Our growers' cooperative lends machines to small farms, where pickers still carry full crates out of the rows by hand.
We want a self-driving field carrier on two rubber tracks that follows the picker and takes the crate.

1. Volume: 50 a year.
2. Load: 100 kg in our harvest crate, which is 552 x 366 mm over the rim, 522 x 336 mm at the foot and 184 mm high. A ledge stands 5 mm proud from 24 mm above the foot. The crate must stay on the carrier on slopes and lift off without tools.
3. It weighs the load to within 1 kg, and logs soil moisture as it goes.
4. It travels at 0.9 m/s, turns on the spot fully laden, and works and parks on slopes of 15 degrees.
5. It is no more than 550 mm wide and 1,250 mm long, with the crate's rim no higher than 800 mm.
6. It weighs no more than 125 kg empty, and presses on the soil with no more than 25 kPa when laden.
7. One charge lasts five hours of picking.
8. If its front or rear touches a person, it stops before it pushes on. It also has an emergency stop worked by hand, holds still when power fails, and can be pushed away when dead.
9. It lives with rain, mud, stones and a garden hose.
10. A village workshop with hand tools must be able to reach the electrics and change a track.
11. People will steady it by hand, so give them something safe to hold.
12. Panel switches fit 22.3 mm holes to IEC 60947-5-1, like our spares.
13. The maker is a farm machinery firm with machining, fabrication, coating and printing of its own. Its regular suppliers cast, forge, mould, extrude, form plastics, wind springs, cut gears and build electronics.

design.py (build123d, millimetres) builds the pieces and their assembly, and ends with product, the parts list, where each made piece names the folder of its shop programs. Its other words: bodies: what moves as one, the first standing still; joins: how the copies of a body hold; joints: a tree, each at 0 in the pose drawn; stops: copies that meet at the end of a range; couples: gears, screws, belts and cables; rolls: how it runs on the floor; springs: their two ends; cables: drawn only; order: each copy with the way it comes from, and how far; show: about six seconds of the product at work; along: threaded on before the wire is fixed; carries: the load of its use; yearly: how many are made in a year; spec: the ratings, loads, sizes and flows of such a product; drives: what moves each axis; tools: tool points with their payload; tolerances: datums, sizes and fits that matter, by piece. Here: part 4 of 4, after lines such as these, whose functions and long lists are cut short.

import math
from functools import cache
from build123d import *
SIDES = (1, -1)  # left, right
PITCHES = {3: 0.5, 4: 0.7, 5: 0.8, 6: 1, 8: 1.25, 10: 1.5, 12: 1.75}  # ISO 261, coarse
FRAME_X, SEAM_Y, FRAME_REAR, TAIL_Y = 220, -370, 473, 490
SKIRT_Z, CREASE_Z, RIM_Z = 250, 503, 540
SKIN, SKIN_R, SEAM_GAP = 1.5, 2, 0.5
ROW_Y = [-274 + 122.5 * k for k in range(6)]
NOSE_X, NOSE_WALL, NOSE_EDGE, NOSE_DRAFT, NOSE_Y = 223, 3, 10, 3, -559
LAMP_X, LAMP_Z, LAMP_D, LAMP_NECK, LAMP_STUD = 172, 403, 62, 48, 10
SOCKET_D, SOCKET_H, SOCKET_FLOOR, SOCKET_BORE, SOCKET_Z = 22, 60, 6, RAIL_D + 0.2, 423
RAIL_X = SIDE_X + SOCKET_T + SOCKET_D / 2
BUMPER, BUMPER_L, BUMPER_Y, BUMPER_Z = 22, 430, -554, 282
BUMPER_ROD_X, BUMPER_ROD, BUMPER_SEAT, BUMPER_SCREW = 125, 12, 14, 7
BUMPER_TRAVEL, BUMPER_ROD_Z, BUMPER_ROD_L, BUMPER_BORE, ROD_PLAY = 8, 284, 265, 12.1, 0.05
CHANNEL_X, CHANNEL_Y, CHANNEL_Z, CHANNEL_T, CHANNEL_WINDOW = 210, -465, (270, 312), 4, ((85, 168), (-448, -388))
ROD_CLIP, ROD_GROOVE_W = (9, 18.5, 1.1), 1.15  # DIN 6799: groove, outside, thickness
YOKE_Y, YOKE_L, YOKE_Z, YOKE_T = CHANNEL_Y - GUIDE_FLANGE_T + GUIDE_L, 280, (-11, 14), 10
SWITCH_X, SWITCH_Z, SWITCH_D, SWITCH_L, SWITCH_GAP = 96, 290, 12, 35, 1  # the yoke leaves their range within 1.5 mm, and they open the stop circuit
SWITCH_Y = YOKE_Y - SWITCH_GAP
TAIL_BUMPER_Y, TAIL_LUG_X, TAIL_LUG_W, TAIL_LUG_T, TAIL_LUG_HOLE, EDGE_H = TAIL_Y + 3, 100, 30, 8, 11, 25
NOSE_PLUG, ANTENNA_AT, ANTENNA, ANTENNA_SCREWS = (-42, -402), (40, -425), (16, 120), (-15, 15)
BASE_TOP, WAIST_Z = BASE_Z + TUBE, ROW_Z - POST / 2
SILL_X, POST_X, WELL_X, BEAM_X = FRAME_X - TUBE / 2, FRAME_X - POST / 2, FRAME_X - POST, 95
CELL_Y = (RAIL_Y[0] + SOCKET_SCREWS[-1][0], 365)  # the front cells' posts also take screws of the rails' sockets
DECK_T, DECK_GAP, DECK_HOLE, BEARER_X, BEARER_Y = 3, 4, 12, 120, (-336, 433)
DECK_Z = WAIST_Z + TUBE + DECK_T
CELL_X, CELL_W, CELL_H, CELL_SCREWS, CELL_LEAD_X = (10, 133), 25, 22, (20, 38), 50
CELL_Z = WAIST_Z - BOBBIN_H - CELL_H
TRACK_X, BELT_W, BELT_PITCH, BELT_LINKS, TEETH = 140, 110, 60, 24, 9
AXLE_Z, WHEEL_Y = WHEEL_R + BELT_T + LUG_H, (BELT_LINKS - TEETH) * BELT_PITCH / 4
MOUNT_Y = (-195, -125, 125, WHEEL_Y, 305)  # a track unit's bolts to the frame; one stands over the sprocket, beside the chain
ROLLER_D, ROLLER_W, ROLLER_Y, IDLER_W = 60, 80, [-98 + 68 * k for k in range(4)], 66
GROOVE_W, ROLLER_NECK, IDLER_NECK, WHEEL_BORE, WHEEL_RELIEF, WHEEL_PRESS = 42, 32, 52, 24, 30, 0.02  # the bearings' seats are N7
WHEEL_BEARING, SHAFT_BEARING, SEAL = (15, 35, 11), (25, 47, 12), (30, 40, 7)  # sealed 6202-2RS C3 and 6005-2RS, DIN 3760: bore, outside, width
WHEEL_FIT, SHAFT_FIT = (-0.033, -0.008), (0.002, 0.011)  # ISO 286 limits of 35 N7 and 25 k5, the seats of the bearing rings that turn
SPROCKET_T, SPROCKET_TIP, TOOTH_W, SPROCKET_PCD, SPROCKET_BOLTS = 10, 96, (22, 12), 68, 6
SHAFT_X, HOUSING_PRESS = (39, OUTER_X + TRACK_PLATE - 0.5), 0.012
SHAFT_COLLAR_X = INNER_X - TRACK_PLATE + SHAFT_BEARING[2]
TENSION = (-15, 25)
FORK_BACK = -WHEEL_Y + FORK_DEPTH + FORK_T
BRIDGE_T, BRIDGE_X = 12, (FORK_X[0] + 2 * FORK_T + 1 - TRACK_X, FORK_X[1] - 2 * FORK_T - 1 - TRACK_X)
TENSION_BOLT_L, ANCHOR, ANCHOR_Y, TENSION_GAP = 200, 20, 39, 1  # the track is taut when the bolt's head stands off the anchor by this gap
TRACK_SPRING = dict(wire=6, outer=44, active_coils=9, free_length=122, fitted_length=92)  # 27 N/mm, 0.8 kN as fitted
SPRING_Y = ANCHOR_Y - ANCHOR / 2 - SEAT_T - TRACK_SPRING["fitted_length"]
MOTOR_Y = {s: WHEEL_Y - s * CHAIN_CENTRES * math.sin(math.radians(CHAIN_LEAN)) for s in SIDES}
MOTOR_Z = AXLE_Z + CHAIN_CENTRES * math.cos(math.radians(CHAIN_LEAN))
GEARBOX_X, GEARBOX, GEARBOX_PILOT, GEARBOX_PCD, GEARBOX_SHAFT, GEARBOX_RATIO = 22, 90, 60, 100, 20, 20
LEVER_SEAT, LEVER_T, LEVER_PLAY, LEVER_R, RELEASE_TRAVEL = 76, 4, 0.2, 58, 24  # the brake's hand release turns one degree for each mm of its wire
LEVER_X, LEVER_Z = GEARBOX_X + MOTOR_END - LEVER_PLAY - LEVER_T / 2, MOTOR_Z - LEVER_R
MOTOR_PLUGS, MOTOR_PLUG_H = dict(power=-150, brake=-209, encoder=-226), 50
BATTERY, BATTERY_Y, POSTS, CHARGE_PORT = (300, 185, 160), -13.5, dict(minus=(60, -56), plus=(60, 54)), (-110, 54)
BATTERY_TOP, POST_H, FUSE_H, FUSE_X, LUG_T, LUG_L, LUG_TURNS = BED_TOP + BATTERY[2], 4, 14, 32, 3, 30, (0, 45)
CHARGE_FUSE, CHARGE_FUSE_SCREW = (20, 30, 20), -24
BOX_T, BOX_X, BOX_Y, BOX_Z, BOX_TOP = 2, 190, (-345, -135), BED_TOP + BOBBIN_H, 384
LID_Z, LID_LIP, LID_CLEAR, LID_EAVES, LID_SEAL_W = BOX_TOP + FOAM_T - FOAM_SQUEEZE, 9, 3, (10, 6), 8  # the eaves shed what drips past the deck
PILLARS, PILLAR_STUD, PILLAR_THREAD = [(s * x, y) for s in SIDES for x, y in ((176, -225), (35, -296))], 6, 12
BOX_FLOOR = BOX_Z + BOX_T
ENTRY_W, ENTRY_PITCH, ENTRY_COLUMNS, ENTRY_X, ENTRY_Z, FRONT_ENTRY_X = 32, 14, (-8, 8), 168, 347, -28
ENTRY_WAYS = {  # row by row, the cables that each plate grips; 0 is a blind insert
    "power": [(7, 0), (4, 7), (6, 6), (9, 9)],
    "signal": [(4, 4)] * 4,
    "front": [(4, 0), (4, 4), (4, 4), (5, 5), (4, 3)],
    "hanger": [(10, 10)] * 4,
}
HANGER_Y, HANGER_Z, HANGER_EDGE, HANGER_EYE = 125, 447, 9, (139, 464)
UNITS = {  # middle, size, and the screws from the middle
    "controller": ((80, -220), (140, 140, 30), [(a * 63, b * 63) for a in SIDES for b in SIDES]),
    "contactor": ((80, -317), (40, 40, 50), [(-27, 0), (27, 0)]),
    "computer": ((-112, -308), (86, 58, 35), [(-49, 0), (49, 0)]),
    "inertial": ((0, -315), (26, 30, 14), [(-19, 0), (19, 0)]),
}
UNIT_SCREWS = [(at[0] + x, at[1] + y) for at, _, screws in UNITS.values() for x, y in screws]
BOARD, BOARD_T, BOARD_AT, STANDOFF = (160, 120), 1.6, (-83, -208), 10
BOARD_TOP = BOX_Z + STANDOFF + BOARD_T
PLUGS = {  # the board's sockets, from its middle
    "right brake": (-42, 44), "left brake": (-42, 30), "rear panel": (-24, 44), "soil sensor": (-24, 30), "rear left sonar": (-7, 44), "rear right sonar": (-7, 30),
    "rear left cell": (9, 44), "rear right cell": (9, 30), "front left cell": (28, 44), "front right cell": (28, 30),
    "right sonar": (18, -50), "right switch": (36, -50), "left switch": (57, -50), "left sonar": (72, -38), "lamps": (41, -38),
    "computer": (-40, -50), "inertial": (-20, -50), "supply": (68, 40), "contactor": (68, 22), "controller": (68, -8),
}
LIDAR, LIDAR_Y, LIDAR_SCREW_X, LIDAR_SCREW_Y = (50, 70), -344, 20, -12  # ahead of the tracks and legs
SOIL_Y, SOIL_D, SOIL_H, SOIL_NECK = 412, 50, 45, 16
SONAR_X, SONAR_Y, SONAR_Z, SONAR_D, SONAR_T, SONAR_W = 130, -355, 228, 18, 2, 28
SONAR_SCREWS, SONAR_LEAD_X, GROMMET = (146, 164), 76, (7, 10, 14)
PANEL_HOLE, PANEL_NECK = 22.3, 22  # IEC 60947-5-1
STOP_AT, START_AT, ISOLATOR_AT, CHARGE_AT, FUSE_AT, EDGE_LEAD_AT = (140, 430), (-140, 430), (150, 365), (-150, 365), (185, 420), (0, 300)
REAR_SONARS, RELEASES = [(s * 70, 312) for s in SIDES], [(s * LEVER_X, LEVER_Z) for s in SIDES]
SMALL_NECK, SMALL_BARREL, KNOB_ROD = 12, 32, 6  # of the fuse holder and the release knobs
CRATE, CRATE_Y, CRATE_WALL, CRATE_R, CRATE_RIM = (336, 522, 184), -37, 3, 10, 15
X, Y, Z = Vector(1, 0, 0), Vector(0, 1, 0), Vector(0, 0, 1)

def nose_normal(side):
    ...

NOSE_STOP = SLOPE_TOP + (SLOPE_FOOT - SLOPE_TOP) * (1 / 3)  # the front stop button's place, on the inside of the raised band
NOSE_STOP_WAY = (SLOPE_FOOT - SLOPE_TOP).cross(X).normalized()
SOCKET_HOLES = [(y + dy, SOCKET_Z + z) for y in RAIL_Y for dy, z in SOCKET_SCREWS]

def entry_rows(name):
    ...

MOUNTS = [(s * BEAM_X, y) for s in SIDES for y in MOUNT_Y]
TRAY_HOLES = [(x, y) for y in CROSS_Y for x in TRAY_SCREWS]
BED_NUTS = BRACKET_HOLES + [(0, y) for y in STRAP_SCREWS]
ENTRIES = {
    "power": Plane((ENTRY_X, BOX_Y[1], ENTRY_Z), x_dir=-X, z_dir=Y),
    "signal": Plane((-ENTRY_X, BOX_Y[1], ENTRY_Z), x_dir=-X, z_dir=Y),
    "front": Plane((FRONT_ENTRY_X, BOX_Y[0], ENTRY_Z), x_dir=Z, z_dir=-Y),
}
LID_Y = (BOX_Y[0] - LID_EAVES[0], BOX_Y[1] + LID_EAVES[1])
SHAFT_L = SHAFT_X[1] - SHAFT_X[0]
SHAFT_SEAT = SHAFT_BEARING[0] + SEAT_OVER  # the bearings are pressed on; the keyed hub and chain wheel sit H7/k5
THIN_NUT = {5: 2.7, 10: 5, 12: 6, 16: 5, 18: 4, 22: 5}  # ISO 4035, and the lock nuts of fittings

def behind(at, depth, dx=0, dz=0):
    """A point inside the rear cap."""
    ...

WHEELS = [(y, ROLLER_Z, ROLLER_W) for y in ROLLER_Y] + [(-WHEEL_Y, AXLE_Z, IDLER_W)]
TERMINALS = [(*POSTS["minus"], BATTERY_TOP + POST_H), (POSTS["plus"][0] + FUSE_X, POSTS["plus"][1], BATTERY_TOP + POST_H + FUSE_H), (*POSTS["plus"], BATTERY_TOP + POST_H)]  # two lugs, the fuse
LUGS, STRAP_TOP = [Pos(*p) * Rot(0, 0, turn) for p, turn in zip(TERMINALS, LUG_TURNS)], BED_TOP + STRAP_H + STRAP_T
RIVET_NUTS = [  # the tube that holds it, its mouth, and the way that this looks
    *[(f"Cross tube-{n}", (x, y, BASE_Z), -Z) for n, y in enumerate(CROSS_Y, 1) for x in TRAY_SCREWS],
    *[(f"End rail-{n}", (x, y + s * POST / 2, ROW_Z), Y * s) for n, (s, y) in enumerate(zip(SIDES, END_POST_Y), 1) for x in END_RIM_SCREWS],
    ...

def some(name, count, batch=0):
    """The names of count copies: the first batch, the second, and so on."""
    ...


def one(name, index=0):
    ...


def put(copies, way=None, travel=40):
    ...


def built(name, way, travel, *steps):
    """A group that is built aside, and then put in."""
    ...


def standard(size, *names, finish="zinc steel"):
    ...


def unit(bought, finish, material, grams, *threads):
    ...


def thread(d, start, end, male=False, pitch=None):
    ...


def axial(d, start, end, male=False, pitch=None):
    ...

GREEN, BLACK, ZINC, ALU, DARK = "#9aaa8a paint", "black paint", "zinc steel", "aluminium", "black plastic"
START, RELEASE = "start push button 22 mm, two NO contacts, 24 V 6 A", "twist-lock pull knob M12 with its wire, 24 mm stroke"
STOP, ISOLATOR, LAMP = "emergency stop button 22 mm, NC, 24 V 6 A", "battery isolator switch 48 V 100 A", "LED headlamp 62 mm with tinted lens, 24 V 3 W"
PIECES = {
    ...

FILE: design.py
    **{f"{name.title()} entry": unit(f"split cable entry plate IP65, {2 * len(ENTRY_WAYS[name])} ways with sealing inserts for the {name} cables, snap-in", "grey plastic", "PA6", 22) for name in ENTRIES},
    "Cable entry": unit("split cable entry plate, 8 ways, snap-in", "grey plastic", "PA6", 18),

    "Lid pillar": unit(f"hexagon spacer M4 x {LID_Z - BOX_FLOOR}, male and female", ALU, "aluminium", 10, axial(4, 0, -PILLAR_STUD, True), axial(4, LID_Z - BOX_FLOOR, LID_Z - BOX_FLOOR - PILLAR_THREAD)),
    "Deck plug": unit(f"blanking plug for a {DECK_HOLE} mm hole", "black rubber", "TPE", 1),
    "Nose plug": unit("sealed plug and socket, 4 ways, 24 V 13 A", "grey plastic", "PA6", 20),
    "Grommet": unit("cable grommet 7 x 10 x 2", "black rubber", "rubber", 1),
    "Lidar": unit("2D lidar sensor 270 degrees, 10 m, 24 V 4 W", DARK, "PC", 130, *[thread(3, (s * LIDAR_SCREW_X, LIDAR_SCREW_Y, 0), (s * LIDAR_SCREW_X, LIDAR_SCREW_Y, -6)) for s in SIDES]),
    "Sonar": unit("ultrasonic sensor M18, 24 V, 0 to 5 V out", DARK, "PBT-GF30", 35, axial(SONAR_D, 0, -12, True, 1)),
    "Sonar nut": unit("lock nut M18 x 1", DARK, "PA6", 2, axial(SONAR_D, 0, THIN_NUT[SONAR_D], pitch=1)),
    "Soil sensor": unit("near-infrared soil moisture sensor 24 V 2 W", DARK, "aluminium", 180, axial(SOIL_NECK, 0, -12, True, 1.5)),
    "Soil sensor nut": unit("lock nut M16 x 1.5", ZINC, "steel", 8, axial(SOIL_NECK, 0, THIN_NUT[SOIL_NECK], pitch=1.5)),
    "Bumper switch": unit("inductive switch M12, short, NO, 24 V 200 mA, 2 mm", "nickel", "brass", 20, axial(SWITCH_D, 0, SWITCH_L, True, 1)),
    "Safety edge": unit(f"self-adhesive safety edge {BUMPER} x {EDGE_H}, {BUMPER_L} long, NC, 24 V 0.5 A", "black rubber", "rubber EPDM", 170),
    "Lamp": unit(LAMP, "chrome", "zinc", 70, axial(LAMP_STUD, 0, -14, True, 1)),
    "Lamp nut": unit("lock nut M10 x 1", ZINC, "steel", 5, axial(LAMP_STUD, 0, THIN_NUT[LAMP_STUD], pitch=1)),
    "Lamp lens": unit(LAMP, "#b4d23c plastic", "PC", 15),
    "Stop button": unit(STOP, "red plastic", "PC", 30, axial(PANEL_NECK, 0, -14, True, 1)),
    "Stop contacts": unit(STOP, DARK, "PA6", 35, axial(PANEL_NECK, 0, 14, pitch=1)),
    "Start button": unit(START, "green plastic", "PC", 15, axial(PANEL_NECK, 0, -14, True, 1)),
    "Start contacts": unit(START, DARK, "PA6", 35, axial(PANEL_NECK, 0, 14, pitch=1)),
    "Release sleeve": unit(RELEASE, ZINC, "steel", 28, axial(SMALL_NECK, 0, -SMALL_BARREL, True, 1)),
    "Release knob": unit(RELEASE, "yellow plastic", "PA6", 20),
    "Isolator knob": unit(ISOLATOR, DARK, "PA6", 30, axial(PANEL_NECK, 0, -14, True, 1)),
    "Isolator": unit(ISOLATOR, DARK, "PA6", 150, axial(PANEL_NECK, 0, 14, pitch=1)),
    "Charge socket": unit("sealed charge socket with cap, 30 V 15 A", DARK, "PA6", 25, axial(PANEL_NECK, 0, -30, True, 1)),
    "Charge socket nut": unit("lock nut M22 x 1", DARK, "PA6", 3, axial(PANEL_NECK, 0, THIN_NUT[PANEL_NECK], pitch=1)),
    **standard("BEARING 6202", "Wheel bearing inner ring", "Wheel bearing outer ring", finish="steel"),
    **standard("BEARING 6005", "Shaft bearing inner ring", "Shaft bearing outer ring", finish="steel"),
    # Every screw that has no lock nut is set with medium threadlocker, but for the terminal bolts and the screws of deck and lid.
    **standard("ISO7380 M4x8", "Nose screw", finish=GREEN),
    **standard("ISO7380 M4x10", "Panel screw", finish=GREEN),
    **standard("ISO7380 M4x12", "Socket screw", "Cap screw", finish=GREEN),
    **standard("ISO7380 M4x8", "Sonar screw", "Unit screw", "Plug screw", "Fuse screw"),
    **standard("ISO7380 M4x10", "Tray screw", "Side rim screw", "End rim screw", "Lid screw"),
    **standard("ISO7380 M4x12", "Skirt screw"),
    **standard("ISO7380 M3x6", "Lidar screw", "Board screw"),
    **standard("ISO7380 M3x10", "Plate screw"),
    **standard("ISO7380 M6x8", "Box screw", "Deck screw"),
    **standard("ISO7380 M6x10", "Mount screw"),
    **standard("ISO7380 M6x12", "Housing screw"),
    **standard("ISO7380 M6x16", "Rail screw"),
    **standard("ISO7380 M6x25", "Hoop screw"),
    **standard("ISO7380 M6x30", "Load screw"),
    **standard("ISO7380 M8x16", "Inner axle screw", "Outer axle screw", "End screw"),
    **standard("ISO7380 M8x25", "Idler screw", "Tail screw"),
    **standard("ISO4762 M5x12", "Case screw"),
    **standard("ISO4762 M6x12", "Bracket screw", "Strap screw"),
    **standard("ISO4762 M6x30", "Cell screw"),
    **standard("ISO4762 M8x20", "Sprocket screw"),
    **standard("ISO4762 M8x20", "Foot screw", finish="blackened steel"),
    **standard("ISO4017 M5x16", "Overload bolt"),
    **standard("ISO4017 M6x16", "Gearbox bolt"),
    **standard("ISO4017 M8x12", "Strip bolt", "Terminal bolt"),
    **standard("ISO4017 M8x16", "Spacer bolt", "Leg bolt"),
    **standard("ISO4017 M10x50", "Frame bolt"),
    **standard("ISO4026 M5x5", "Bumper screw"),
    **standard("ISO4026 M5x8", "Pinion screw"),
    **standard(f"ISO4017 M12x{TENSION_BOLT_L}", "Tension bolt"),
    **standard(f"DIN6799 {ROD_CLIP[0]}", "Rod clip", finish="blackened steel"),
    **standard("NYLON M4", "Lid washer", finish="white plastic"),
    **standard("ISO4032 M12", "Tension nut"),
    **standard("ISO4035 M5", "Overload nut"),
    **standard("ISO4035 M12", "Tension lock nut"),
    **standard("ISO4035 M12x1", "Switch nut", "Panel nut"),
    **standard("ISO10511 M3", "Plate nut"),
    **standard("ISO7040 M10", "Frame nut"),
    **standard("ISO7089 M6", "Gearbox washer", "Cell washer"),
    **standard("ISO7089 M8", "Spacer washer", "Strip washer", "Leg washer", "Tail washer"),
    **standard("ISO7089 M10", "Frame washer"),
    **standard("CLINCH M4", "Tray nut", "Box nut"),
    **standard("CLINCH M5", "Case nut"),
    **standard("CLINCH M6", "Bed nut"),
    **standard(f"STANDOFF M3x{STANDOFF}", "Standoff"),
}

HANDS = ("left", "right")
INNER_PLATES, PANELS = ("Left inner plate-1", "Right inner plate-1"), ("Left panel-1", "Right panel-1")
BODIES = {"frame": ["Sill-1"], "bumper": ["Bumper-1", "Bumper yoke-1", *some("Bumper rod", 2), *some("Rod clip", 2), *some("Bumper screw", 4)]}
JOINTS = [{"name": "bumper", "type": "slide", "on": "frame", "moves": "bumper", "at": [0, CHANNEL_Y, BUMPER_ROD_Z], "axis": [0, 1, 0], "range": [0, BUMPER_TRAVEL]}]
STOPS = [{"joint": "bumper", "at": 0, "between": ["Bumper yoke-1", "Front guide bush-1"]}, {"joint": "bumper", "at": BUMPER_TRAVEL, "between": ["Rod clip-1", "Front guide bush-1"]}]
JOINS, COUPLES, SPRINGS, DRIVES, WIRES = [], [], [], [], []
LOCK_TURNS = 15


def join(how, host, *copies):
    JOINS.extend([copy, host, how] for copy in copies)


def hinge(name, on, at, *copies):
    BODIES[name] = list(copies)
    JOINTS.append({"name": name, "type": "hinge", "on": on, "moves": name, "at": list(at), "axis": [1, 0, 0]})


def wheel_copies(k, n):
    """Wheel n of side k, and its axle: four rollers, then the idler."""
    return (one("Roller", 4 * k + n), one("Roller axle", 4 * k + n)) if n < 4 else (one("Idler", k), one("Idler axle", k))


# Welds are MIG fillets, and those of the frame's bosses and sleeves are ground flush. Along the legs' plates and the deck's bearers they are stitches, 25 in 100
# The corners of the box and the deck are welded shut, and the chain cases' top edges are closed with a bead of sealant; neither bead is drawn
join("weld", "Deck-1", *some("Deck bearer", 2), *some("Deck spout", 2), *some("Crate stop", 2))
join("press", "Deck-1", *some("Deck plug", 4))
join("weld", "Cross tube-1", *some("Guide lug", 2))
join("weld", "Cross tube-4", *some("Tail lug", 2))
join("weld", "End rail-1", *some("Hoop tab", 2))
join("press", "Bumper channel-1", *some("Front guide bush", 2))
join("press", "Belly tray-1", *some("Tray nut", 4))
join("snap", "Belly tray-1", *some("Grommet", 2))
join("snap", "Rear cap-1", "Grommet-5")
join("glue", "Tail bumper-1", "Safety edge-1")
join("glue", "Box lid-1", "Lid seal-1")
join("glue", "Battery strap-1", "Strap pad-1")
join("press", "Bed plate-1", *some("Bed nut", len(BED_NUTS)))
join("press", "Electronics box-1", *some("Box nut", len(UNIT_SCREWS + PILLARS)), *some("Standoff", 6))
join("snap", "Electronics box-1", "Power entry-1", "Signal entry-1", "Front entry-1")
join("press", "Hoop-1", *some("Tube insert", 2))
join("rests", "Deck-1", "Crate-1")
for n, (tube, _, _) in enumerate(RIVET_NUTS):
    join("crimp", tube, one("Rivet nut", n))
for n in range(len(TERMINALS)):
    join("press", one("Terminal bolt", n), one("Terminal cap", n))
for k, (s, hand) in enumerate(zip(SIDES, HANDS)):
    posts = [one("Front post", k), one("Front post", 2 + k), one("Middle post", k), one("Rear post", k)]
    join("weld", one("Sill", k), *some("Cross tube", 4), *posts, *some("Sill boss", 4, k), "Bumper channel-1")
    join("weld", one("Track beam", k), "Cross tube-2", "Cross tube-3", *some("Beam sleeve", len(MOUNT_Y), k))
    join("weld", one("Waist rail", k), *posts, *some("End rail", 2), one("Rear socket pad", k), one("Cable hanger", k))
    join("weld", one("Cell tube", k), *(some("Middle post", 2) if k else some("Front post", 2, 1)), one("Cell pad", k))
    join("weld", one("Front post", k), one("Nose tab", k), "Bumper channel-1")
    join("weld", one("Rear post", k), one("Rear socket pad", k))
    join("weld", one("Spring seat", 2 * k + 1), one("Spring stop", k))
    join("weld", one("Idler fork", k), one("Fork bridge", k))
    join("weld", INNER_PLATES[k], one("Chain skid", k))
    join("weld", one("Motor bracket", k), *some("Bracket gusset", 2, k))
    join("press", one("Guide lug", k), one("Rear guide bush", k))
    join("snap", one("Bumper rod", k), one("Rod clip", k))
    join("weld", one("Outer plate", k), *some("Leg boss", 5, k))
    join("weld", one("Leg", k), one("Leg plate", k), *some("Leg foot", 2, k))
    join("crimp", one("Cell tube", k), *some("Overload rivet nut", 2, k))
    join("snap", one("Cable hanger", k), one("Cable entry", k), one("Grommet", 2 + k))
    join("press", INNER_PLATES[k], *some("Case nut", 4, k))
    join("press", one("Side rail", k), *some("Tube insert", 2, k + 1))
    join("press", one("Sprocket shaft", k), *some("Shaft bearing inner ring", 2, k))
    for n in (2 * k, 2 * k + 1):
        join("weld", one("Socket plate", n), one("Rail socket", n + 2))
        join("press", one("Bearing housing", n), one("Shaft bearing outer ring", n), one("Shaft seal", n))

    drive, output, rotor, tension, adjuster, lock = (f"{hand} {part}" for part in ("drive", "gearbox", "rotor", "tension", "adjuster", "lock nut"))
    hinge(drive, "frame", (s * TRACK_X, WHEEL_Y, AXLE_Z), *[one(name, k) for name in ("Sprocket", "Sprocket hub", "Sprocket shaft", "Hub key", "Seal sleeve", "Wheel spacer", "Chain wheel")], *some("Wheel key", 2, k),
          *some("Sprocket screw", SPROCKET_BOLTS, k), *some("Shaft bearing inner ring", 2, k), *some("End washer", 2, k), *some("End screw", 2, k))
    hinge(output, "frame", (s * GEARBOX_X, MOTOR_Y[s], MOTOR_Z), *[one(name, k) for name in ("Gearbox output", "Chain pinion", "Pinion key", "Pinion screw")])
    hinge(rotor, "frame", (s * (GEARBOX_X + MOTOR_PLUGS["power"]), MOTOR_Y[s], MOTOR_Z), one("Motor rotor", k), one("Brake disc", k))
    BODIES[f"{hand} fork"] = [*[one(name, k) for name in ("Idler fork", "Fork bridge", "Idler axle")], *some("Slide bush", 2, k), *some("Idler screw", 2, k),
                              *some("Wheel bearing inner ring", 2, 5 * k + 4), *some("Circlip", 2, 5 * k + 4)]
    BODIES[adjuster] = [one("Tension bolt", k), one("Tension nut", k), one("Tension lock nut", 2 * k + 1), one("Spring seat", 2 * k)]
    BODIES[lock] = [one("Tension lock nut", 2 * k)]
    # The spring is caged on the bolt, between its head and two nuts that are locked together, so the bolt draws the idler right back to fit a track, and leaves it there.
    JOINTS.append({"name": adjuster, "type": "hinge", "on": "frame", "moves": adjuster, "at": [s * TRACK_X, ANCHOR_Y, AXLE_Z], "axis": [0, 1, 0],
                   "range": [round(-360 * y / PITCHES[12], 1) for y in TENSION[::-1]], "after": {lock: LOCK_TURNS * 360}, "holds_by": [one("Tension lock nut", 2 * k), one("Fork bridge", k)]})
    JOINTS.append({"name": lock, "type": "screw", "on": adjuster, "moves": lock, "at": [s * TRACK_X, FORK_BACK + BRIDGE_T, AXLE_Z], "axis": [0, 1, 0], "pitch": PITCHES[12], "range": [0, LOCK_TURNS * 360]})
    JOINTS.append({"name": tension, "type": "slide", "on": "frame", "moves": f"{hand} fork", "at": [s * TRACK_X, -WHEEL_Y, AXLE_Z], "axis": [0, 1, 0], "range": list(TENSION)})
    COUPLES.append({"follows": tension, "drive": adjuster, "ratio": -PITCHES[12] / 360, "between": [one("Fork bridge", k), one("Tension bolt", k)]})
    lever, knob = f"{hand} brake release", f"{hand} release knob"
    BODIES[lever], BODIES[knob] = [one("Release lever", k)], [one("Release knob", k)]
    JOINTS.append({"name": knob, "type": "slide", "on": "frame", "moves": knob, "at": [s * LEVER_X, TAIL_Y, LEVER_Z], "axis": [0, 1, 0], "range": [0, RELEASE_TRAVEL],
                   "holds_by": [one("Release knob", k), one("Release sleeve", k)]})
    JOINTS.append({"name": lever, "type": "hinge", "on": "frame", "moves": lever, "at": [s * LEVER_X, MOTOR_Y[s], MOTOR_Z], "axis": [1, 0, 0], "range": [0, RELEASE_TRAVEL]})
    COUPLES.append({"follows": lever, "drive": knob, "ratio": 1, "cable": True})
    WIRES.append({"d": 2, "finish": "stainless steel", "through": [[body, [s * LEVER_X, y, LEVER_Z], [0, 1, 0]] for body, y in ((lever, MOTOR_Y[s]), (knob, TAIL_Y - SMALL_BARREL))]})
    STOPS += [{"joint": tension, "at": end, "between": [one("Slide bush", 2 * k), INNER_PLATES[k]]} for end in TENSION]
    for n, (y, z, _) in enumerate(WHEELS):
        name, (wheel, axle) = f"{hand} roller {n + 1}" if n < 4 else f"{hand} idler", wheel_copies(k, n)
        hinge(name, "frame" if n < 4 else f"{hand} fork", (s * TRACK_X, y, z), wheel, *some("Wheel bearing outer ring", 2, 5 * k + n))
        join("press", wheel, *some("Wheel bearing outer ring", 2, 5 * k + n))
        join("press", axle, *some("Wheel bearing inner ring", 2, 5 * k + n))
        join("snap", axle, *some("Circlip", 2, 5 * k + n))
        COUPLES.append({"follows": name, "drive": drive, "between": [wheel, one("Sprocket", k)], "belt": one("Track", k)})
    COUPLES += [{"follows": output, "drive": drive, "between": [one("Chain pinion", k), one("Chain wheel", k)], "belt": one("Chain", k)},
                {"follows": rotor, "drive": output, "ratio": GEARBOX_RATIO, "between": [one("Motor rotor", k), one("Gearbox output", k)], "unit": True}]
    SPRINGS += [{"copy": one("Track spring", k), "from": ["frame", [s * TRACK_X, SPRING_Y + TRACK_SPRING["fitted_length"], AXLE_Z]], "to": [adjuster, [s * TRACK_X, SPRING_Y, AXLE_Z]]},
                {"copy": one("Bumper spring", k), "from": ["frame", [s * BUMPER_ROD_X, SEAM_Y - CHANNEL_T, BUMPER_ROD_Z]], "to": ["bumper", [s * BUMPER_ROD_X, YOKE_Y + YOKE_T, BUMPER_ROD_Z]]}]
    # 1.8 Nm x 20 x 2 x 0.85 = 61 Nm at 100 rpm, which is 0.9 m/s; a laden turn on the spot takes 48 to 63 Nm.
    # Laden, the robot tips at 0.5 g. The controller ramps at 0.5 m/s2 and backs at 0.1 m/s, or at 0.03 m/s down a slope; the brakes' 40 Nm give 0.32 g with the rotors' inertia, and hold on 15 degrees.
    DRIVES.append({"joint": drive, "by": [one("Motor stator", k), one("Motor rotor", k)], "rated": 60, "peak": 90, "speed": 600, "brake": True})


def wheel_steps(k, n):
    out, (wheel, axle) = X * SIDES[k], wheel_copies(k, n)
    rings = [[one(f"Wheel bearing {ring} ring", 2 * (5 * k + n) + end) for ring in ("inner", "outer")] for end in (0, 1)]
    clips = some("Circlip", 2, 5 * k + n)
    return [put(wheel), put(rings[0], -out, 20), put(axle, out, 110), put(rings[1], out, 40), put(clips[0], -out, 30), put(clips[1], out, 15)]


def housing_steps(n, way):
    return [put(one("Bearing housing", n)), put([one(f"Shaft bearing {ring} ring", n) for ring in ("inner", "outer")], way, 20), put(one("Shaft seal", n), -way, 15)]


def track_unit_steps(k):
    out, hand = X * SIDES[k], HANDS[k]
    inboard, outboard = 2 * k, 2 * k + 1
    return [
        put(INNER_PLATES[k]), put(one("Chain skid", k), -out), put(some("Case nut", 4, k), out, 10),
        put(one("Wear strip", inboard), out), put(some("Strip washer", 3, inboard), -out), put(some("Strip bolt", 3, inboard), -out),
        *built(f"{hand} inner bearing", out, 40, *housing_steps(inboard, -out)), put(some("Housing screw", 4, inboard), -out),
        put(one("Sprocket shaft", k), out, 70), put(one("Hub key", k), Z * -SIDES[k], 15), put(one("Wheel spacer", k), -out), put(some("Wheel key", 2, k), -out),
        put(one("Chain wheel", k), -out), put(one("End washer", inboard), -out), put(one("End screw", inboard), -out),
        put(one("Case gasket", k), -out, 50), put(one("Chain case", k), -out, 50), put(some("Case screw", 4, k), -out, 50),
        *built(f"{hand} sprocket", out, 90, put(one("Sprocket hub", k)), put(one("Sprocket", k), out), put(some("Sprocket screw", SPROCKET_BOLTS, k), out)),
        put(one("Seal sleeve", k), out),
        *built(f"{hand} tensioner", out, 130,
               put(one("Tension bolt", k)), put(one("Spring anchor", k), -Y, 210), *built(f"{hand} spring stop", -Y, 190, put(one("Spring seat", outboard)), put(one("Spring stop", k), -Y)),
               put(one("Track spring", k), -Y, 190), put(one("Spring seat", inboard), -Y, 100), put(one("Tension nut", k), -Y, 90), put(one("Tension lock nut", outboard), -Y, 80),
               put(one("Tension lock nut", inboard), -Y), *built(f"{hand} fork", -Y, 40, put(one("Idler fork", k)), put(one("Fork bridge", k), Y))),
        *[step for n in range(4) for step in built(f"{hand} roller {n + 1} set", -Z, 70, *wheel_steps(k, n))],
        put(some("Plate spacer", 2, k), out, 120), put(some("Inner axle screw", 7, k), -out),
        *built(f"{hand} idler set", -Y, 120, *wheel_steps(k, 4)), put(one("Slide bush", inboard), -out), put(one("Idler screw", inboard), -out),
        *built(f"{hand} outer side", out, 50,
               put(one("Outer plate", k)), put(some("Leg boss", 5, k), out), put(one("Wear strip", outboard), -out), put(some("Strip washer", 3, outboard), out), put(some("Strip bolt", 3, outboard), out),
               *built(f"{hand} outer bearing", -out, 40, *housing_steps(outboard, out)), put(some("Housing screw", 4, outboard), out)),
        put(some("Outer axle screw", 5, k), out), put(some("Spacer washer", 2, k), out), put(some("Spacer bolt", 2, k), out),
        put([one("Slide bush", outboard), one("End washer", outboard)], out), put([one("Idler screw", outboard), one("End screw", outboard)], out),
    ]


def running_gear_steps(k):
    out, hand = X * SIDES[k], HANDS[k]
    return [
        *built(f"{hand} track unit", -Z, 60, *track_unit_steps(k)),
        put(some("Frame bolt", len(MOUNT_Y), k), Z, 60), put(some("Frame washer", len(MOUNT_Y), k), -Z, 16), put(some("Frame nut", len(MOUNT_Y), k), -Z, 16),
        {"put": [one("Track", k)], "in_place": "wound"},  # the endless track is levered on from the side, with the idler drawn back
        *built(f"{hand} leg", out, 80, put(one("Leg", k)), put(one("Leg plate", k), -out), put(some("Leg foot", 2, k), Z)),
        put(some("Leg washer", 5, k), out), put(some("Leg bolt", 5, k), out), put(some("Foot screw", 4, k), -Z, 50),
        *built(f"{hand} bracket", Z, 260, put(one("Motor bracket", k)), put(some("Bracket gusset", 2, k), Z, 130)), put(some("Bracket screw", 4, k), Z),
    ]


def drive_steps(k):
    out, chain_line = X * SIDES[k], Vector(0, MOTOR_Y[SIDES[k]] - WHEEL_Y, MOTOR_Z - AXLE_Z).normalized()
    return [
        put([one(name, k) for name in ("Gearbox case", "Gearbox output", "Motor stator", "Motor rotor", "Brake", "Brake disc", "Release lever", "Encoder")], -out, 300),
        put(some("Gearbox washer", 4, k), out), put(some("Gearbox bolt", 4, k), out), put(one("Pinion key", k), chain_line, 20),
        *built(f"{HANDS[k]} pinion", out, 40, put(one("Chain pinion", k)), put(one("Pinion screw", k), -chain_line, 15)),
        {"put": [one("Chain", k)], "in_place": "threaded"},  # fed down one way in the bed plate, round the wheel and up the other, and closed with its link at the top
    ]


def side_steps(k):
    out = X * SIDES[k]
    return [
        put(PANELS[k], out, 60), put(some("Panel screw", len(ROW_Y), k), out), put(some("Skirt screw", 3, k), -Z, 20),
        *[step for n in (2 * k, 2 * k + 1) for step in built(f"socket {n + 1}", out, 40, put(one("Socket plate", n)), put(one("Rail socket", n + 2), out))],
        put(some("Socket screw", len(SOCKET_HOLES), k), out),
        put(one("Side rim", k), Z, 80), put(some("Side rim screw", 4, k), -out, 20),
    ]


ORDER = [
    # The frame is welded, then coated.
    put(some("Cross tube", 4)), put(some("Track beam", 2), Z), put("Sill-1", X), put("Sill-2", -X), put(some("Tail lug", 2) + some("Guide lug", 2) + some("Sill boss", 8) + some("Beam sleeve", len(MOUNTS)), Z),
    put(some("Front post", 4) + some("Middle post", 2) + some("Rear post", 2), Z), put(some("Cell tube", 2), Z, 120), put(some("Cell pad", 2), Z),
    put(some("Waist rail", 2), Z), put(some("End rail", 2), Z), put(some("Hoop tab", 2), -Y, 80), put("Bumper channel-1", -Y, 80), put(some("Nose tab", 2), -Y),
    put(some("Rear socket pad", 2) + some("Cable hanger", 2), -Z, 80),
    *[put([one("Rivet nut", n) for n, nut in enumerate(RIVET_NUTS) if nut[2] == way], way, 15) for way in (X, -X, Y, -Y, -Z)], put(some("Overload rivet nut", 4), Z, 15),
    # Bumper slide
    put(some("Front guide bush", 2), -Y, 15), put(some("Rear guide bush", 2), Y, 15),
    put("Bumper yoke-1", -Z, 50), put(some("Bumper spring", 2), -Z), put(some("Bumper rod", 2), -Y, 180), put(some("Rod clip", 2), Z), put(some("Bumper screw", 2), -Z, 20),
    put(some("Bumper switch", 2), -Y), put(some("Switch nut", 2), -Y), put(["Nose plug-1", "Antenna-1"], Z), put(some("Plug screw", 3), Z),
    # Tray and bed plate
    *built("belly", -Z, 40, put("Belly tray-1"), put(some("Tray nut", 4) + some("Grommet", 2), Z), put(["Lidar-1", "Soil sensor-1", *some("Sonar bracket", 2)], -Z),
           put([*some("Lidar screw", 2), "Soil sensor nut-1"], Z), put(some("Sonar screw", 4), -Z), put("Sonar-1", X), put("Sonar-2", -X), put("Sonar nut-1", -X, 20), put("Sonar nut-2", X, 20)),
    put(some("Tray screw", len(TRAY_HOLES)), -Z, 20),
    {"group": "bed", "steps": [put("Bed plate-1"), put(some("Bed nut", len(BED_NUTS)), -Z), put(some("Rubber mount", 4), Z), put(some("Mount screw", 4), -Z)]},
    {"put": ["@bed"], "path": [[0, 0, 25], [0, 900, 0]]},
    # Running gear and drives
    *running_gear_steps(0), *running_gear_steps(1), *drive_steps(0), *drive_steps(1),
    # Electronics and supply
    {"group": "electronics", "steps": [
        put("Electronics box-1"), put(some("Box nut", len(UNIT_SCREWS + PILLARS)) + some("Standoff", 6), -Z), put(["Power entry-1", "Signal entry-1"], Y), put("Front entry-1", -Y),
        put(["Motor controller-1", "Contactor-1", "Computer-1", "Inertial unit-1", "Control board-1", *some("Lid pillar", 4)], Z, 110),
        put(some("Unit screw", len(UNIT_SCREWS)) + some("Board screw", 6), Z, 110)]},
    {"put": ["@electronics"], "path": [[0, 0, 6], [0, 170, 0], [0, 0, 300]]}, put(some("Box screw", 4), Z, 110),
    put("Battery-1", Z, 260), *built("strap", Z, 260, put("Battery strap-1"), put("Strap pad-1", -Z)), put(some("Strap screw", 2), Z, 240),
    put(some("Cable entry", 2) + some("Grommet", 2, 1), Y, 15), put("Charge fuse-1", Z), put("Fuse screw-1", Z),
    put("Main fuse-1", Z), put(some("Cable lug", 2), Z), put(some("Terminal bolt", 3), Z), put(some("Terminal cap", 3), Z),
    # Load cells
    put(some("Overload nut", 4), Z), put(some("Overload bolt", 4), Z),
    *[step for n in range(4) for step in built(f"cell {n + 1}", Z, 100, put(one("Load cell", n)), put(one("Rubber mount", n + 4), Z), put(one("Cell washer", n + 8), -Z), put(one("Load screw", n), -Z))],
    put(some("Cell washer", 8), Z), put(some("Cell screw", 8), Z),
    # Body
    *side_steps(0), *side_steps(1),
    put(["Front rim-1", "Rear rim-1"], Z, 80), put(some("End rim screw", 3), Y, 20), put(some("End rim screw", 3, 1), -Y, 20),
    *built("tail", Y, 100, put("Rear cap-1"), put(["Stop button-1", "Start button-1", "Isolator knob-1", "Charge socket-1", "Control fuse-1", "Number plate-2", "Grommet-5", *some("Sonar", 2, 1)], Y),
           *[put([one("Release sleeve", k), one("Release knob", k)], Y) for k in (0, 1)], put(some("Plate screw", 2, 1), Y),
           put(["Stop contacts-1", "Start contacts-1", "Isolator-1", "Charge socket nut-1", *some("Panel nut", 3), *some("Sonar nut", 2, 1), *some("Plate nut", 2, 1)], -Y)),
    put(some("Cap screw", 5), X), put(some("Cap screw", 5, 1), -X),
    *built("nose", -Y, 220, put("Nose cap-1"), *[put([one("Lamp", k), one("Lamp lens", k)], -Y) for k in (0, 1)], put("Number plate-1", -Y), put(some("Plate screw", 2), -Y),
           put(some("Lamp nut", 2) + some("Plate nut", 2), Y), put("Stop button-2", NOSE_STOP_WAY), put("Stop contacts-2", -NOSE_STOP_WAY)),
    put(some("Nose screw", 5), nose_normal(1)), put(some("Nose screw", 5, 1), nose_normal(-1)),
    put("Bumper-1", -Y), put(some("Bumper screw", 2, 1), -Z, 20),
    *built("tail bumper", -Z, 40, put("Tail bumper-1"), put("Safety edge-1", Y)), put(some("Tail washer", 2), Z), put(some("Tail screw", 2), Z),
    put(some("Rail socket", 2), Z, 80), *built("hoop", Z, 80, put("Hoop-1"), put(some("Tube insert", 2), -Z)),
    {"put": some("Hoop screw", 2), "path": [[0, 0, -28], [0, 115, 0], [0, 0, 150]]},  # started by hand from the well, and tightened by a long bit through the nose
    # Lid and deck come last, and are all that must come off to reach the electrics.
    {"group": "lid", "steps": [put("Box lid-1"), put("Lid seal-1", -Z)]},
    {"put": ["@lid"], "turn": {"at": [0, LID_Y[0], LID_Z + 1], "axis": [1, 0, 0], "angle": 16.5}, "path": [[0, 75, 23], [0, 0, 200]]}, put(some("Lid washer", 4), Z), put(some("Lid screw", 4), Z),
    *built("deck", Z, 320, put("Deck-1"), put(some("Deck bearer", 2) + some("Deck spout", 2), -Z), put(some("Crate stop", 2), Z)), put(some("Deck screw", 4), Z), put(some("Deck plug", 4), Z),
    *[step for k in (0, 1) for step in built(f"{HANDS[k]} rail", Z, 80, put(one("Side rail", k)), put(some("Tube insert", 2, k + 1), -Z))],
    put(some("Rail screw", 4), -Z), put("Crate-1", Z, 200),
]


def cable(d, colour, *corners):
    """A cable along straight runs, with bends of a little over three diameters."""
    corners = [Vector(*p) for p in corners]
    ways = [(b - a).normalized() for a, b in zip(corners, corners[1:])]
    through = [(corners[0], ways[0])]
    for p, a, b in zip(corners[1:], ways, ways[1:]):
        reach = 3.2 * d * math.tan(math.radians(a.get_angle(b)) / 2)
        through += [(p - a * reach, a), (p + b * reach, b)]
    through.append((corners[-1], ways[-1]))
    return {"d": d, "finish": f"{colour} rubber", "through": [["frame", [round(v, 1) for v in p], [round(v, 3) for v in way]] for p, way in through]}


def top_of(name, dx=0, dy=0):
    (x, y), (_, _, h), _ = UNITS[name]
    return x + dx, y + dy, BOX_FLOOR + h


def socket(name):
    return BOARD_AT[0] + PLUGS[name][0], BOARD_AT[1] + PLUGS[name][1], BOARD_TOP


def motor_socket(side, name):
    return side * (GEARBOX_X + MOTOR_PLUGS[name]), MOTOR_Y[side], MOTOR_Z + MOTOR_PLUG_H


def rise(point, z):
    return [point, (*point[:2], z)]


def drop(point, z):
    return rise(point, z)[::-1]


def out_rear(start, x, z, y):
    """Up from a socket, across to an entry's column, and back through it as far as y."""
    return [*rise(start, z), (x, start[1], z), (x, y, z)]


def out_front(start, x, z, y):
    """Up from a socket, over to a way of the front entry, and forward through it as far as y."""
    return [*rise(start, z), (x, BOARD_AT[1] - BOARD[1] / 2 - 15, z), (x, y, z)]


def through_hanger(x, row, y):
    """Up from a row of the box's entry to the same row of the hanger, and back as far as y."""
    return [(x, LOOM_Y, TIER[row]), (x, y, TIER[row])]


def signal(colour, name, x, row, y, *rest):
    """A lead from one of the board's sockets back along the right side."""
    return cable(4, colour, *out_rear(socket(name), -x, LEVEL[row], LOOM_FOOT), *through_hanger(-x, row, y), *rest)


NEAR, FAR = (ENTRY_X + c for c in ENTRY_COLUMNS)
LEVEL, TIER = [ENTRY_Z + r for r in entry_rows("signal")], [HANGER_Z + r for r in entry_rows("hanger")]
(LOW, HIGH), WAY = [ENTRY_Z + c for c in ENTRY_COLUMNS], [FRONT_ENTRY_X - r for r in entry_rows("front")]
LOOM_FOOT, LOOM_Y, RISER_Y = -10, HANGER_Y - 25, BOX_Y[0] - 27  # where the loom begins and ends its rise to the hangers, and where leads turn up ahead of the box
CELL_LEAD_Z, OVER_CELL, CELL_GLAND = CELL_Z + CELL_H / 2, WAIST_Z - 5, CELL_W / 2 + 8
MINUS_LEAD, PLUS_LEAD = (tuple((lug * Pos(LUG_L, 0, 5)).position) for lug in LUGS)
EYE_X, EYE_Z, FUSE_LEAD_Z = *HANGER_EYE, STRAP_TOP + CHARGE_FUSE[2] - 4
CONTROLLER_SIDE = (UNITS["controller"][0][0] + UNITS["controller"][1][0] / 2, -205, LEVEL[0])
CONTACTOR_SIDE = (UNITS["contactor"][0][0] + UNITS["contactor"][1][0] / 2, UNITS["contactor"][0][1], LEVEL[1])
COMPUTER_SIDE = (UNITS["computer"][0][0] + UNITS["computer"][1][0] / 2, -320, BOX_FLOOR + 20)

# Rails and their loads:
# - Traction, 25.6 V, 70 A rated, which the controller holds to 80 A: battery, 80 A fuse, isolator, contactor, motor controller, and back to the minus post, all in 10 mm2.
#   Each channel feeds one motor (35 A rated, 52 A peak) by 3 x 4 mm2 in silicone, and reads its Hall sensors and encoder by a screened cable.
# - Charge, 29 V, 12 A: from the socket through a 15 A fuse beside the battery's charge port, in 2 x 1.5 mm2.
# - Control, 25.6 V, 5 A: from the isolator through the panel fuse beside it to the control board. It feeds the computer (0.6 A with the lidar and the radio),
#   both lamps (0.25 A, one transistor), and the four sonars and the soil sensor, which each have an input of the processor.
# - Stop, 25.6 V, 1.1 A: both stop buttons, the safety edge and both bumper switches lie in series with the coil of the board's relay; the front button shares the nose plug's four ways with the lamps. Its contact feeds the contactor's coil (0.16 A)
#   and both brakes (0.45 A each), each through a transistor of its own, so a stop cuts the drives and drops the brakes. The start button begins a run; while held, it bridges
#   edge and bumper, to creep off an obstacle. A brake that is released by hand reports it through its own lead, and the drives stay off.
# - Logic, 5 V, 1 A: from the board's converter, for its processor, the CAN link, the load cells' amplifier and the inertial unit.
CABLES = [
    cable(7, "red", PLUS_LEAD, (EYE_X, PLUS_LEAD[1] + EYE_X - PLUS_LEAD[0], PLUS_LEAD[2]), (EYE_X, 140, PLUS_LEAD[2]), (EYE_X, 165, TIER[1]), (EYE_X, 420, TIER[1]),
          (EYE_X, 420, ISOLATOR_AT[1]), behind(ISOLATOR_AT, 45, EYE_X - ISOLATOR_AT[0])),
    cable(7, "red", CONTACTOR_SIDE, (NEAR, *CONTACTOR_SIDE[1:]), (NEAR, LOOM_FOOT, LEVEL[1]), *through_hanger(NEAR, 1, 420), (NEAR, 420, ISOLATOR_AT[1]), behind(ISOLATOR_AT, 45, NEAR - ISOLATOR_AT[0])),
    cable(7, "red", *rise(top_of("contactor"), 376), *drop(top_of("controller", -20, -45), 376)),
    cable(7, "black", CONTROLLER_SIDE, (FAR, *CONTROLLER_SIDE[1:]), (FAR, -115, LEVEL[0]), (WELL_X - 10, -90, LEVEL[0]), *rise((WELL_X - 10, MINUS_LEAD[1], LEVEL[0]), MINUS_LEAD[2]), MINUS_LEAD),
    cable(6, "orange", behind(CHARGE_AT, 30 - SKIN), behind(CHARGE_AT, 75), (-EYE_X, 395, HANGER_Z), (-EYE_X, 220, HANGER_Z), (-EYE_X, 150, EYE_Z), (-EYE_X, LOOM_Y, EYE_Z),
          (0, LOOM_Y, FUSE_LEAD_Z), (0, CHARGE_PORT[1] + CHARGE_FUSE[1] / 2, FUSE_LEAD_Z)),
    cable(6, "orange", *rise((*CHARGE_PORT, BATTERY_TOP + POST_H), FUSE_LEAD_Z), (-CHARGE_FUSE[0] / 2, CHARGE_PORT[1], FUSE_LEAD_Z)),
    cable(9, "orange", *out_rear(top_of("controller", 10, 40), NEAR, LEVEL[3], LOOM_FOOT), *through_hanger(NEAR, 3, MOTOR_Y[1]), *drop(motor_socket(1, "power"), TIER[3])),
    cable(9, "orange", *out_rear(top_of("controller", 10, 22), FAR, LEVEL[3], LOOM_FOOT), *through_hanger(FAR, 3, 215), *drop(motor_socket(-1, "power"), TIER[3])),
    cable(6, "green", *out_rear(top_of("controller", 35, 48), NEAR, LEVEL[2], LOOM_FOOT), *through_hanger(NEAR, 2, 230), (80, 230, TIER[2]), (0, 230, TIER[0]), (-150, 230, TIER[0]),
          *drop(motor_socket(1, "encoder"), TIER[0])),
    cable(6, "green", *out_rear(top_of("controller", 35, 31), FAR, LEVEL[2], LOOM_FOOT), *through_hanger(FAR, 2, 200), *drop(motor_socket(-1, "encoder"), TIER[2])),
    signal("black", "left brake", FAR, 0, 140, *drop(motor_socket(1, "brake"), TIER[0])),
    signal("black", "right brake", NEAR, 0, 145, (100, 145, TIER[0]), *drop(motor_socket(-1, "brake"), TIER[0])),
    signal("yellow", "rear panel", NEAR, 1, 415, behind(START_AT, 53), behind(START_AT, 40)),
    cable(4, "yellow", behind(START_AT, 30, 16), behind(STOP_AT, 30, -16)),
    cable(4, "yellow", behind(STOP_AT, 20, -16), behind(STOP_AT, 20, -60), behind(EDGE_LEAD_AT, 20, dz=40), behind(EDGE_LEAD_AT, 20), *drop((EDGE_LEAD_AT[0], TAIL_BUMPER_Y + BUMPER + 8, BASE_TOP), EDGE_LEAD_AT[1])),
    signal("grey", "soil sensor", FAR, 1, 390, (-FAR, 390, 320), (-40, 390, 320), *drop((0, SOIL_Y, SKIRT_Z + 12), 320)),
    *[signal("grey", f"rear {hand} sonar", x, 2, y, (at[0], y, TIER[2]), (at[0], y, at[1]), behind(at, 12 - SKIN)) for hand, x, y, at in zip(HANDS, (NEAR, FAR), (435, 442), REAR_SONARS)],
    signal("grey", "rear left cell", NEAR, 3, 265, (CELL_LEAD_X, 265, TIER[3]), (CELL_LEAD_X, 330, OVER_CELL), (CELL_LEAD_X, 400, OVER_CELL), (CELL_LEAD_X, 400, CELL_LEAD_Z),
           (CELL_LEAD_X, CELL_Y[1] + CELL_GLAND, CELL_LEAD_Z)),
    signal("grey", "rear right cell", FAR, 3, 280, (-CELL_LEAD_X, 280, TIER[3]), (-CELL_LEAD_X, 325, CELL_LEAD_Z), (-CELL_LEAD_X, CELL_Y[1] - CELL_GLAND, CELL_LEAD_Z)),
    cable(4, "grey", *out_front(socket("front left cell"), WAY[1], HIGH, RISER_Y), (CELL_LEAD_X, RISER_Y, OVER_CELL), (CELL_LEAD_X, -282, OVER_CELL), (CELL_LEAD_X, -282, CELL_LEAD_Z),
          (CELL_LEAD_X, CELL_Y[0] + CELL_GLAND, CELL_LEAD_Z)),
    cable(4, "grey", *out_front(socket("front right cell"), WAY[2], HIGH, RISER_Y), (-CELL_LEAD_X, RISER_Y, CELL_LEAD_Z), (-CELL_LEAD_X, CELL_Y[0] - CELL_GLAND, CELL_LEAD_Z)),
    *[cable(4, "yellow", *out_front(socket(f"{hand} switch"), x, LOW, -450), (s * SWITCH_X, -512, LOW), (s * SWITCH_X, -512, SWITCH_Z), (s * SWITCH_X, SWITCH_Y - SWITCH_L, SWITCH_Z))
      for s, hand, x in zip(SIDES, HANDS, WAY[1:3])],
    *[cable(4, "grey", *out_front(socket(f"{hand} sonar"), x, LOW, -385), (s * (SONAR_LEAD_X + 10), -385, LOW), (s * SONAR_LEAD_X, SONAR_Y, 305), (s * SONAR_LEAD_X, SONAR_Y, SONAR_Z),
            (s * (SONAR_X - 10), SONAR_Y, SONAR_Z)) for s, hand, x in zip(SIDES, HANDS, WAY[::4])],
    cable(5, "blue", *rise((0, LIDAR_Y + LIDAR_SCREW_Y, SKIRT_Z + 6), 275), (WAY[3], -365, 305), (WAY[3], -365, LOW), (WAY[3], -320, LOW), COMPUTER_SIDE),
    cable(3, "black", *rise(top_of("computer", 22, -14), HIGH), (WAY[4], -322, HIGH), (WAY[4], -412, HIGH), (0, -412, HIGH), (10, ANTENNA_AT[1], 328), (ANTENNA_AT[0] - ANTENNA[0] / 2, ANTENNA_AT[1], 328)),
    cable(5, "black", *rise(socket("lamps"), HIGH), *drop((*NOSE_PLUG, CHANNEL_Z[1] + 18), HIGH)),

    *[cable(4, "black", (s * LAMP_X, NOSE_Y + 14, LAMP_Z), (s * LAMP_X, -505, LAMP_Z), (NOSE_PLUG[0] + 110 * s, -470, CHANNEL_Z[1] + 9), (NOSE_PLUG[0] + 4 * s, -445, CHANNEL_Z[1] + 9),
            (NOSE_PLUG[0] + 4 * s, NOSE_PLUG[1] - 20, CHANNEL_Z[1] + 9)) for s in SIDES],
    cable(4, "yellow", NOSE_STOP - NOSE_STOP_WAY * 40, NOSE_STOP - NOSE_STOP_WAY * 60, (NOSE_PLUG[0], -440, CHANNEL_Z[1] + 15), (NOSE_PLUG[0], NOSE_PLUG[1] - 20, CHANNEL_Z[1] + 15)),
    cable(3, "red", behind(ISOLATOR_AT, 20, 18, 18), behind(FUSE_AT, 20, -4, -4)),
    cable(4, "red", *rise(socket("supply"), 350), (70, -212, 350), (FAR, -212, 350), (FAR, -185, LEVEL[1]), (FAR, LOOM_FOOT, LEVEL[1]), *through_hanger(FAR, 1, 405), behind(FUSE_AT, 50), behind(FUSE_AT, SMALL_BARREL - SKIN)),
    cable(3, "black", *rise(top_of("controller", -55, 60), 350), *drop(tuple(Vector(socket("supply")) + Y * 4), 350)),
    cable(4, "black", *rise(socket("contactor"), 352), (15, -226, 352), (15, -310, 352), (35, -317, 340), (60, -317, 340)),
    cable(4, "purple", *rise(socket("controller"), 346), *drop(top_of("controller", -45, -10), 346)),
    cable(5, "purple", *rise(socket("computer"), 356), *drop(top_of("computer", -11, 10), 356)),
    cable(4, "grey", *rise(socket("inertial"), 326), (-60, -275, 328), (0, -275, 330), *drop(top_of("inertial"), 330)),
    *WIRES,
]


def bearing_seats(nominal, drawn, fit, heights):
    """Round seats about z, held to the limits of a fit on their nominal size."""
    return {"features": [{"at": [0, drawn / 2, z], "size": [round(nominal + limit - drawn, 3) for limit in fit]} for z in heights]}


TOLERANCES = {
    **{name: bearing_seats(WHEEL_BEARING[1], WHEEL_BEARING[1] - WHEEL_PRESS, WHEEL_FIT, [s * (width - WHEEL_BEARING[2]) / 2 for s in SIDES])
       for name, width in (("Roller", ROLLER_W), ("Idler", IDLER_W))},
    "Sprocket shaft": bearing_seats(SHAFT_BEARING[0], SHAFT_SEAT, SHAFT_FIT, [SHAFT_COLLAR_X - SHAFT_X[0] - SHAFT_BEARING[2] / 2, SHAFT_L - SHAFT_BEARING[2] / 2]),
}
TURN = TEETH * BELT_PITCH  # mm on the ground for one turn of a sprocket

product = {
    "name": "Tracked field carrier robot",
    "yearly": 50,
    "pieces": PIECES,
    "bodies": BODIES,
    "joins": JOINS,
    "joints": JOINTS,
    "stops": STOPS,
    "couples": COUPLES,
    "springs": SPRINGS,
    "drives": DRIVES,
    "rolls": {"along": [0, -1, 0], "wheels": []},
    "tools": [{"on": "Deck-1", "at": [0, CRATE_Y, DECK_Z], "payload_kg": 100}],
    "carries": [{"on": ["Deck-1"], "newtons": 1000}],
    "cables": CABLES,
    "tolerances": TOLERANCES,
    "order": ORDER,
    "show": [
        {"light": True, "seconds": 0.5},
        {"move": {"roll": TURN, "left drive": 360, "right drive": 360}, "seconds": 2},
        {"move": {"bumper": BUMPER_TRAVEL}, "seconds": 0.4},
        {"move": {"bumper": 0, "roll": TURN / 2, "left drive": 180, "right drive": 180}, "seconds": 1.2},
        {"move": {"roll": 1.5 * TURN, "left drive": 540, "right drive": 540}, "seconds": 2},
    ],
    "spec": {"size": [2 * RAIL_X + SOCKET_D, TAIL_BUMPER_Y + EDGE_H - BUMPER_Y + 2 * BUMPER, None], "grams": 100000, "volts": 25.6, "watts": 200, "run_hours": 5},
}
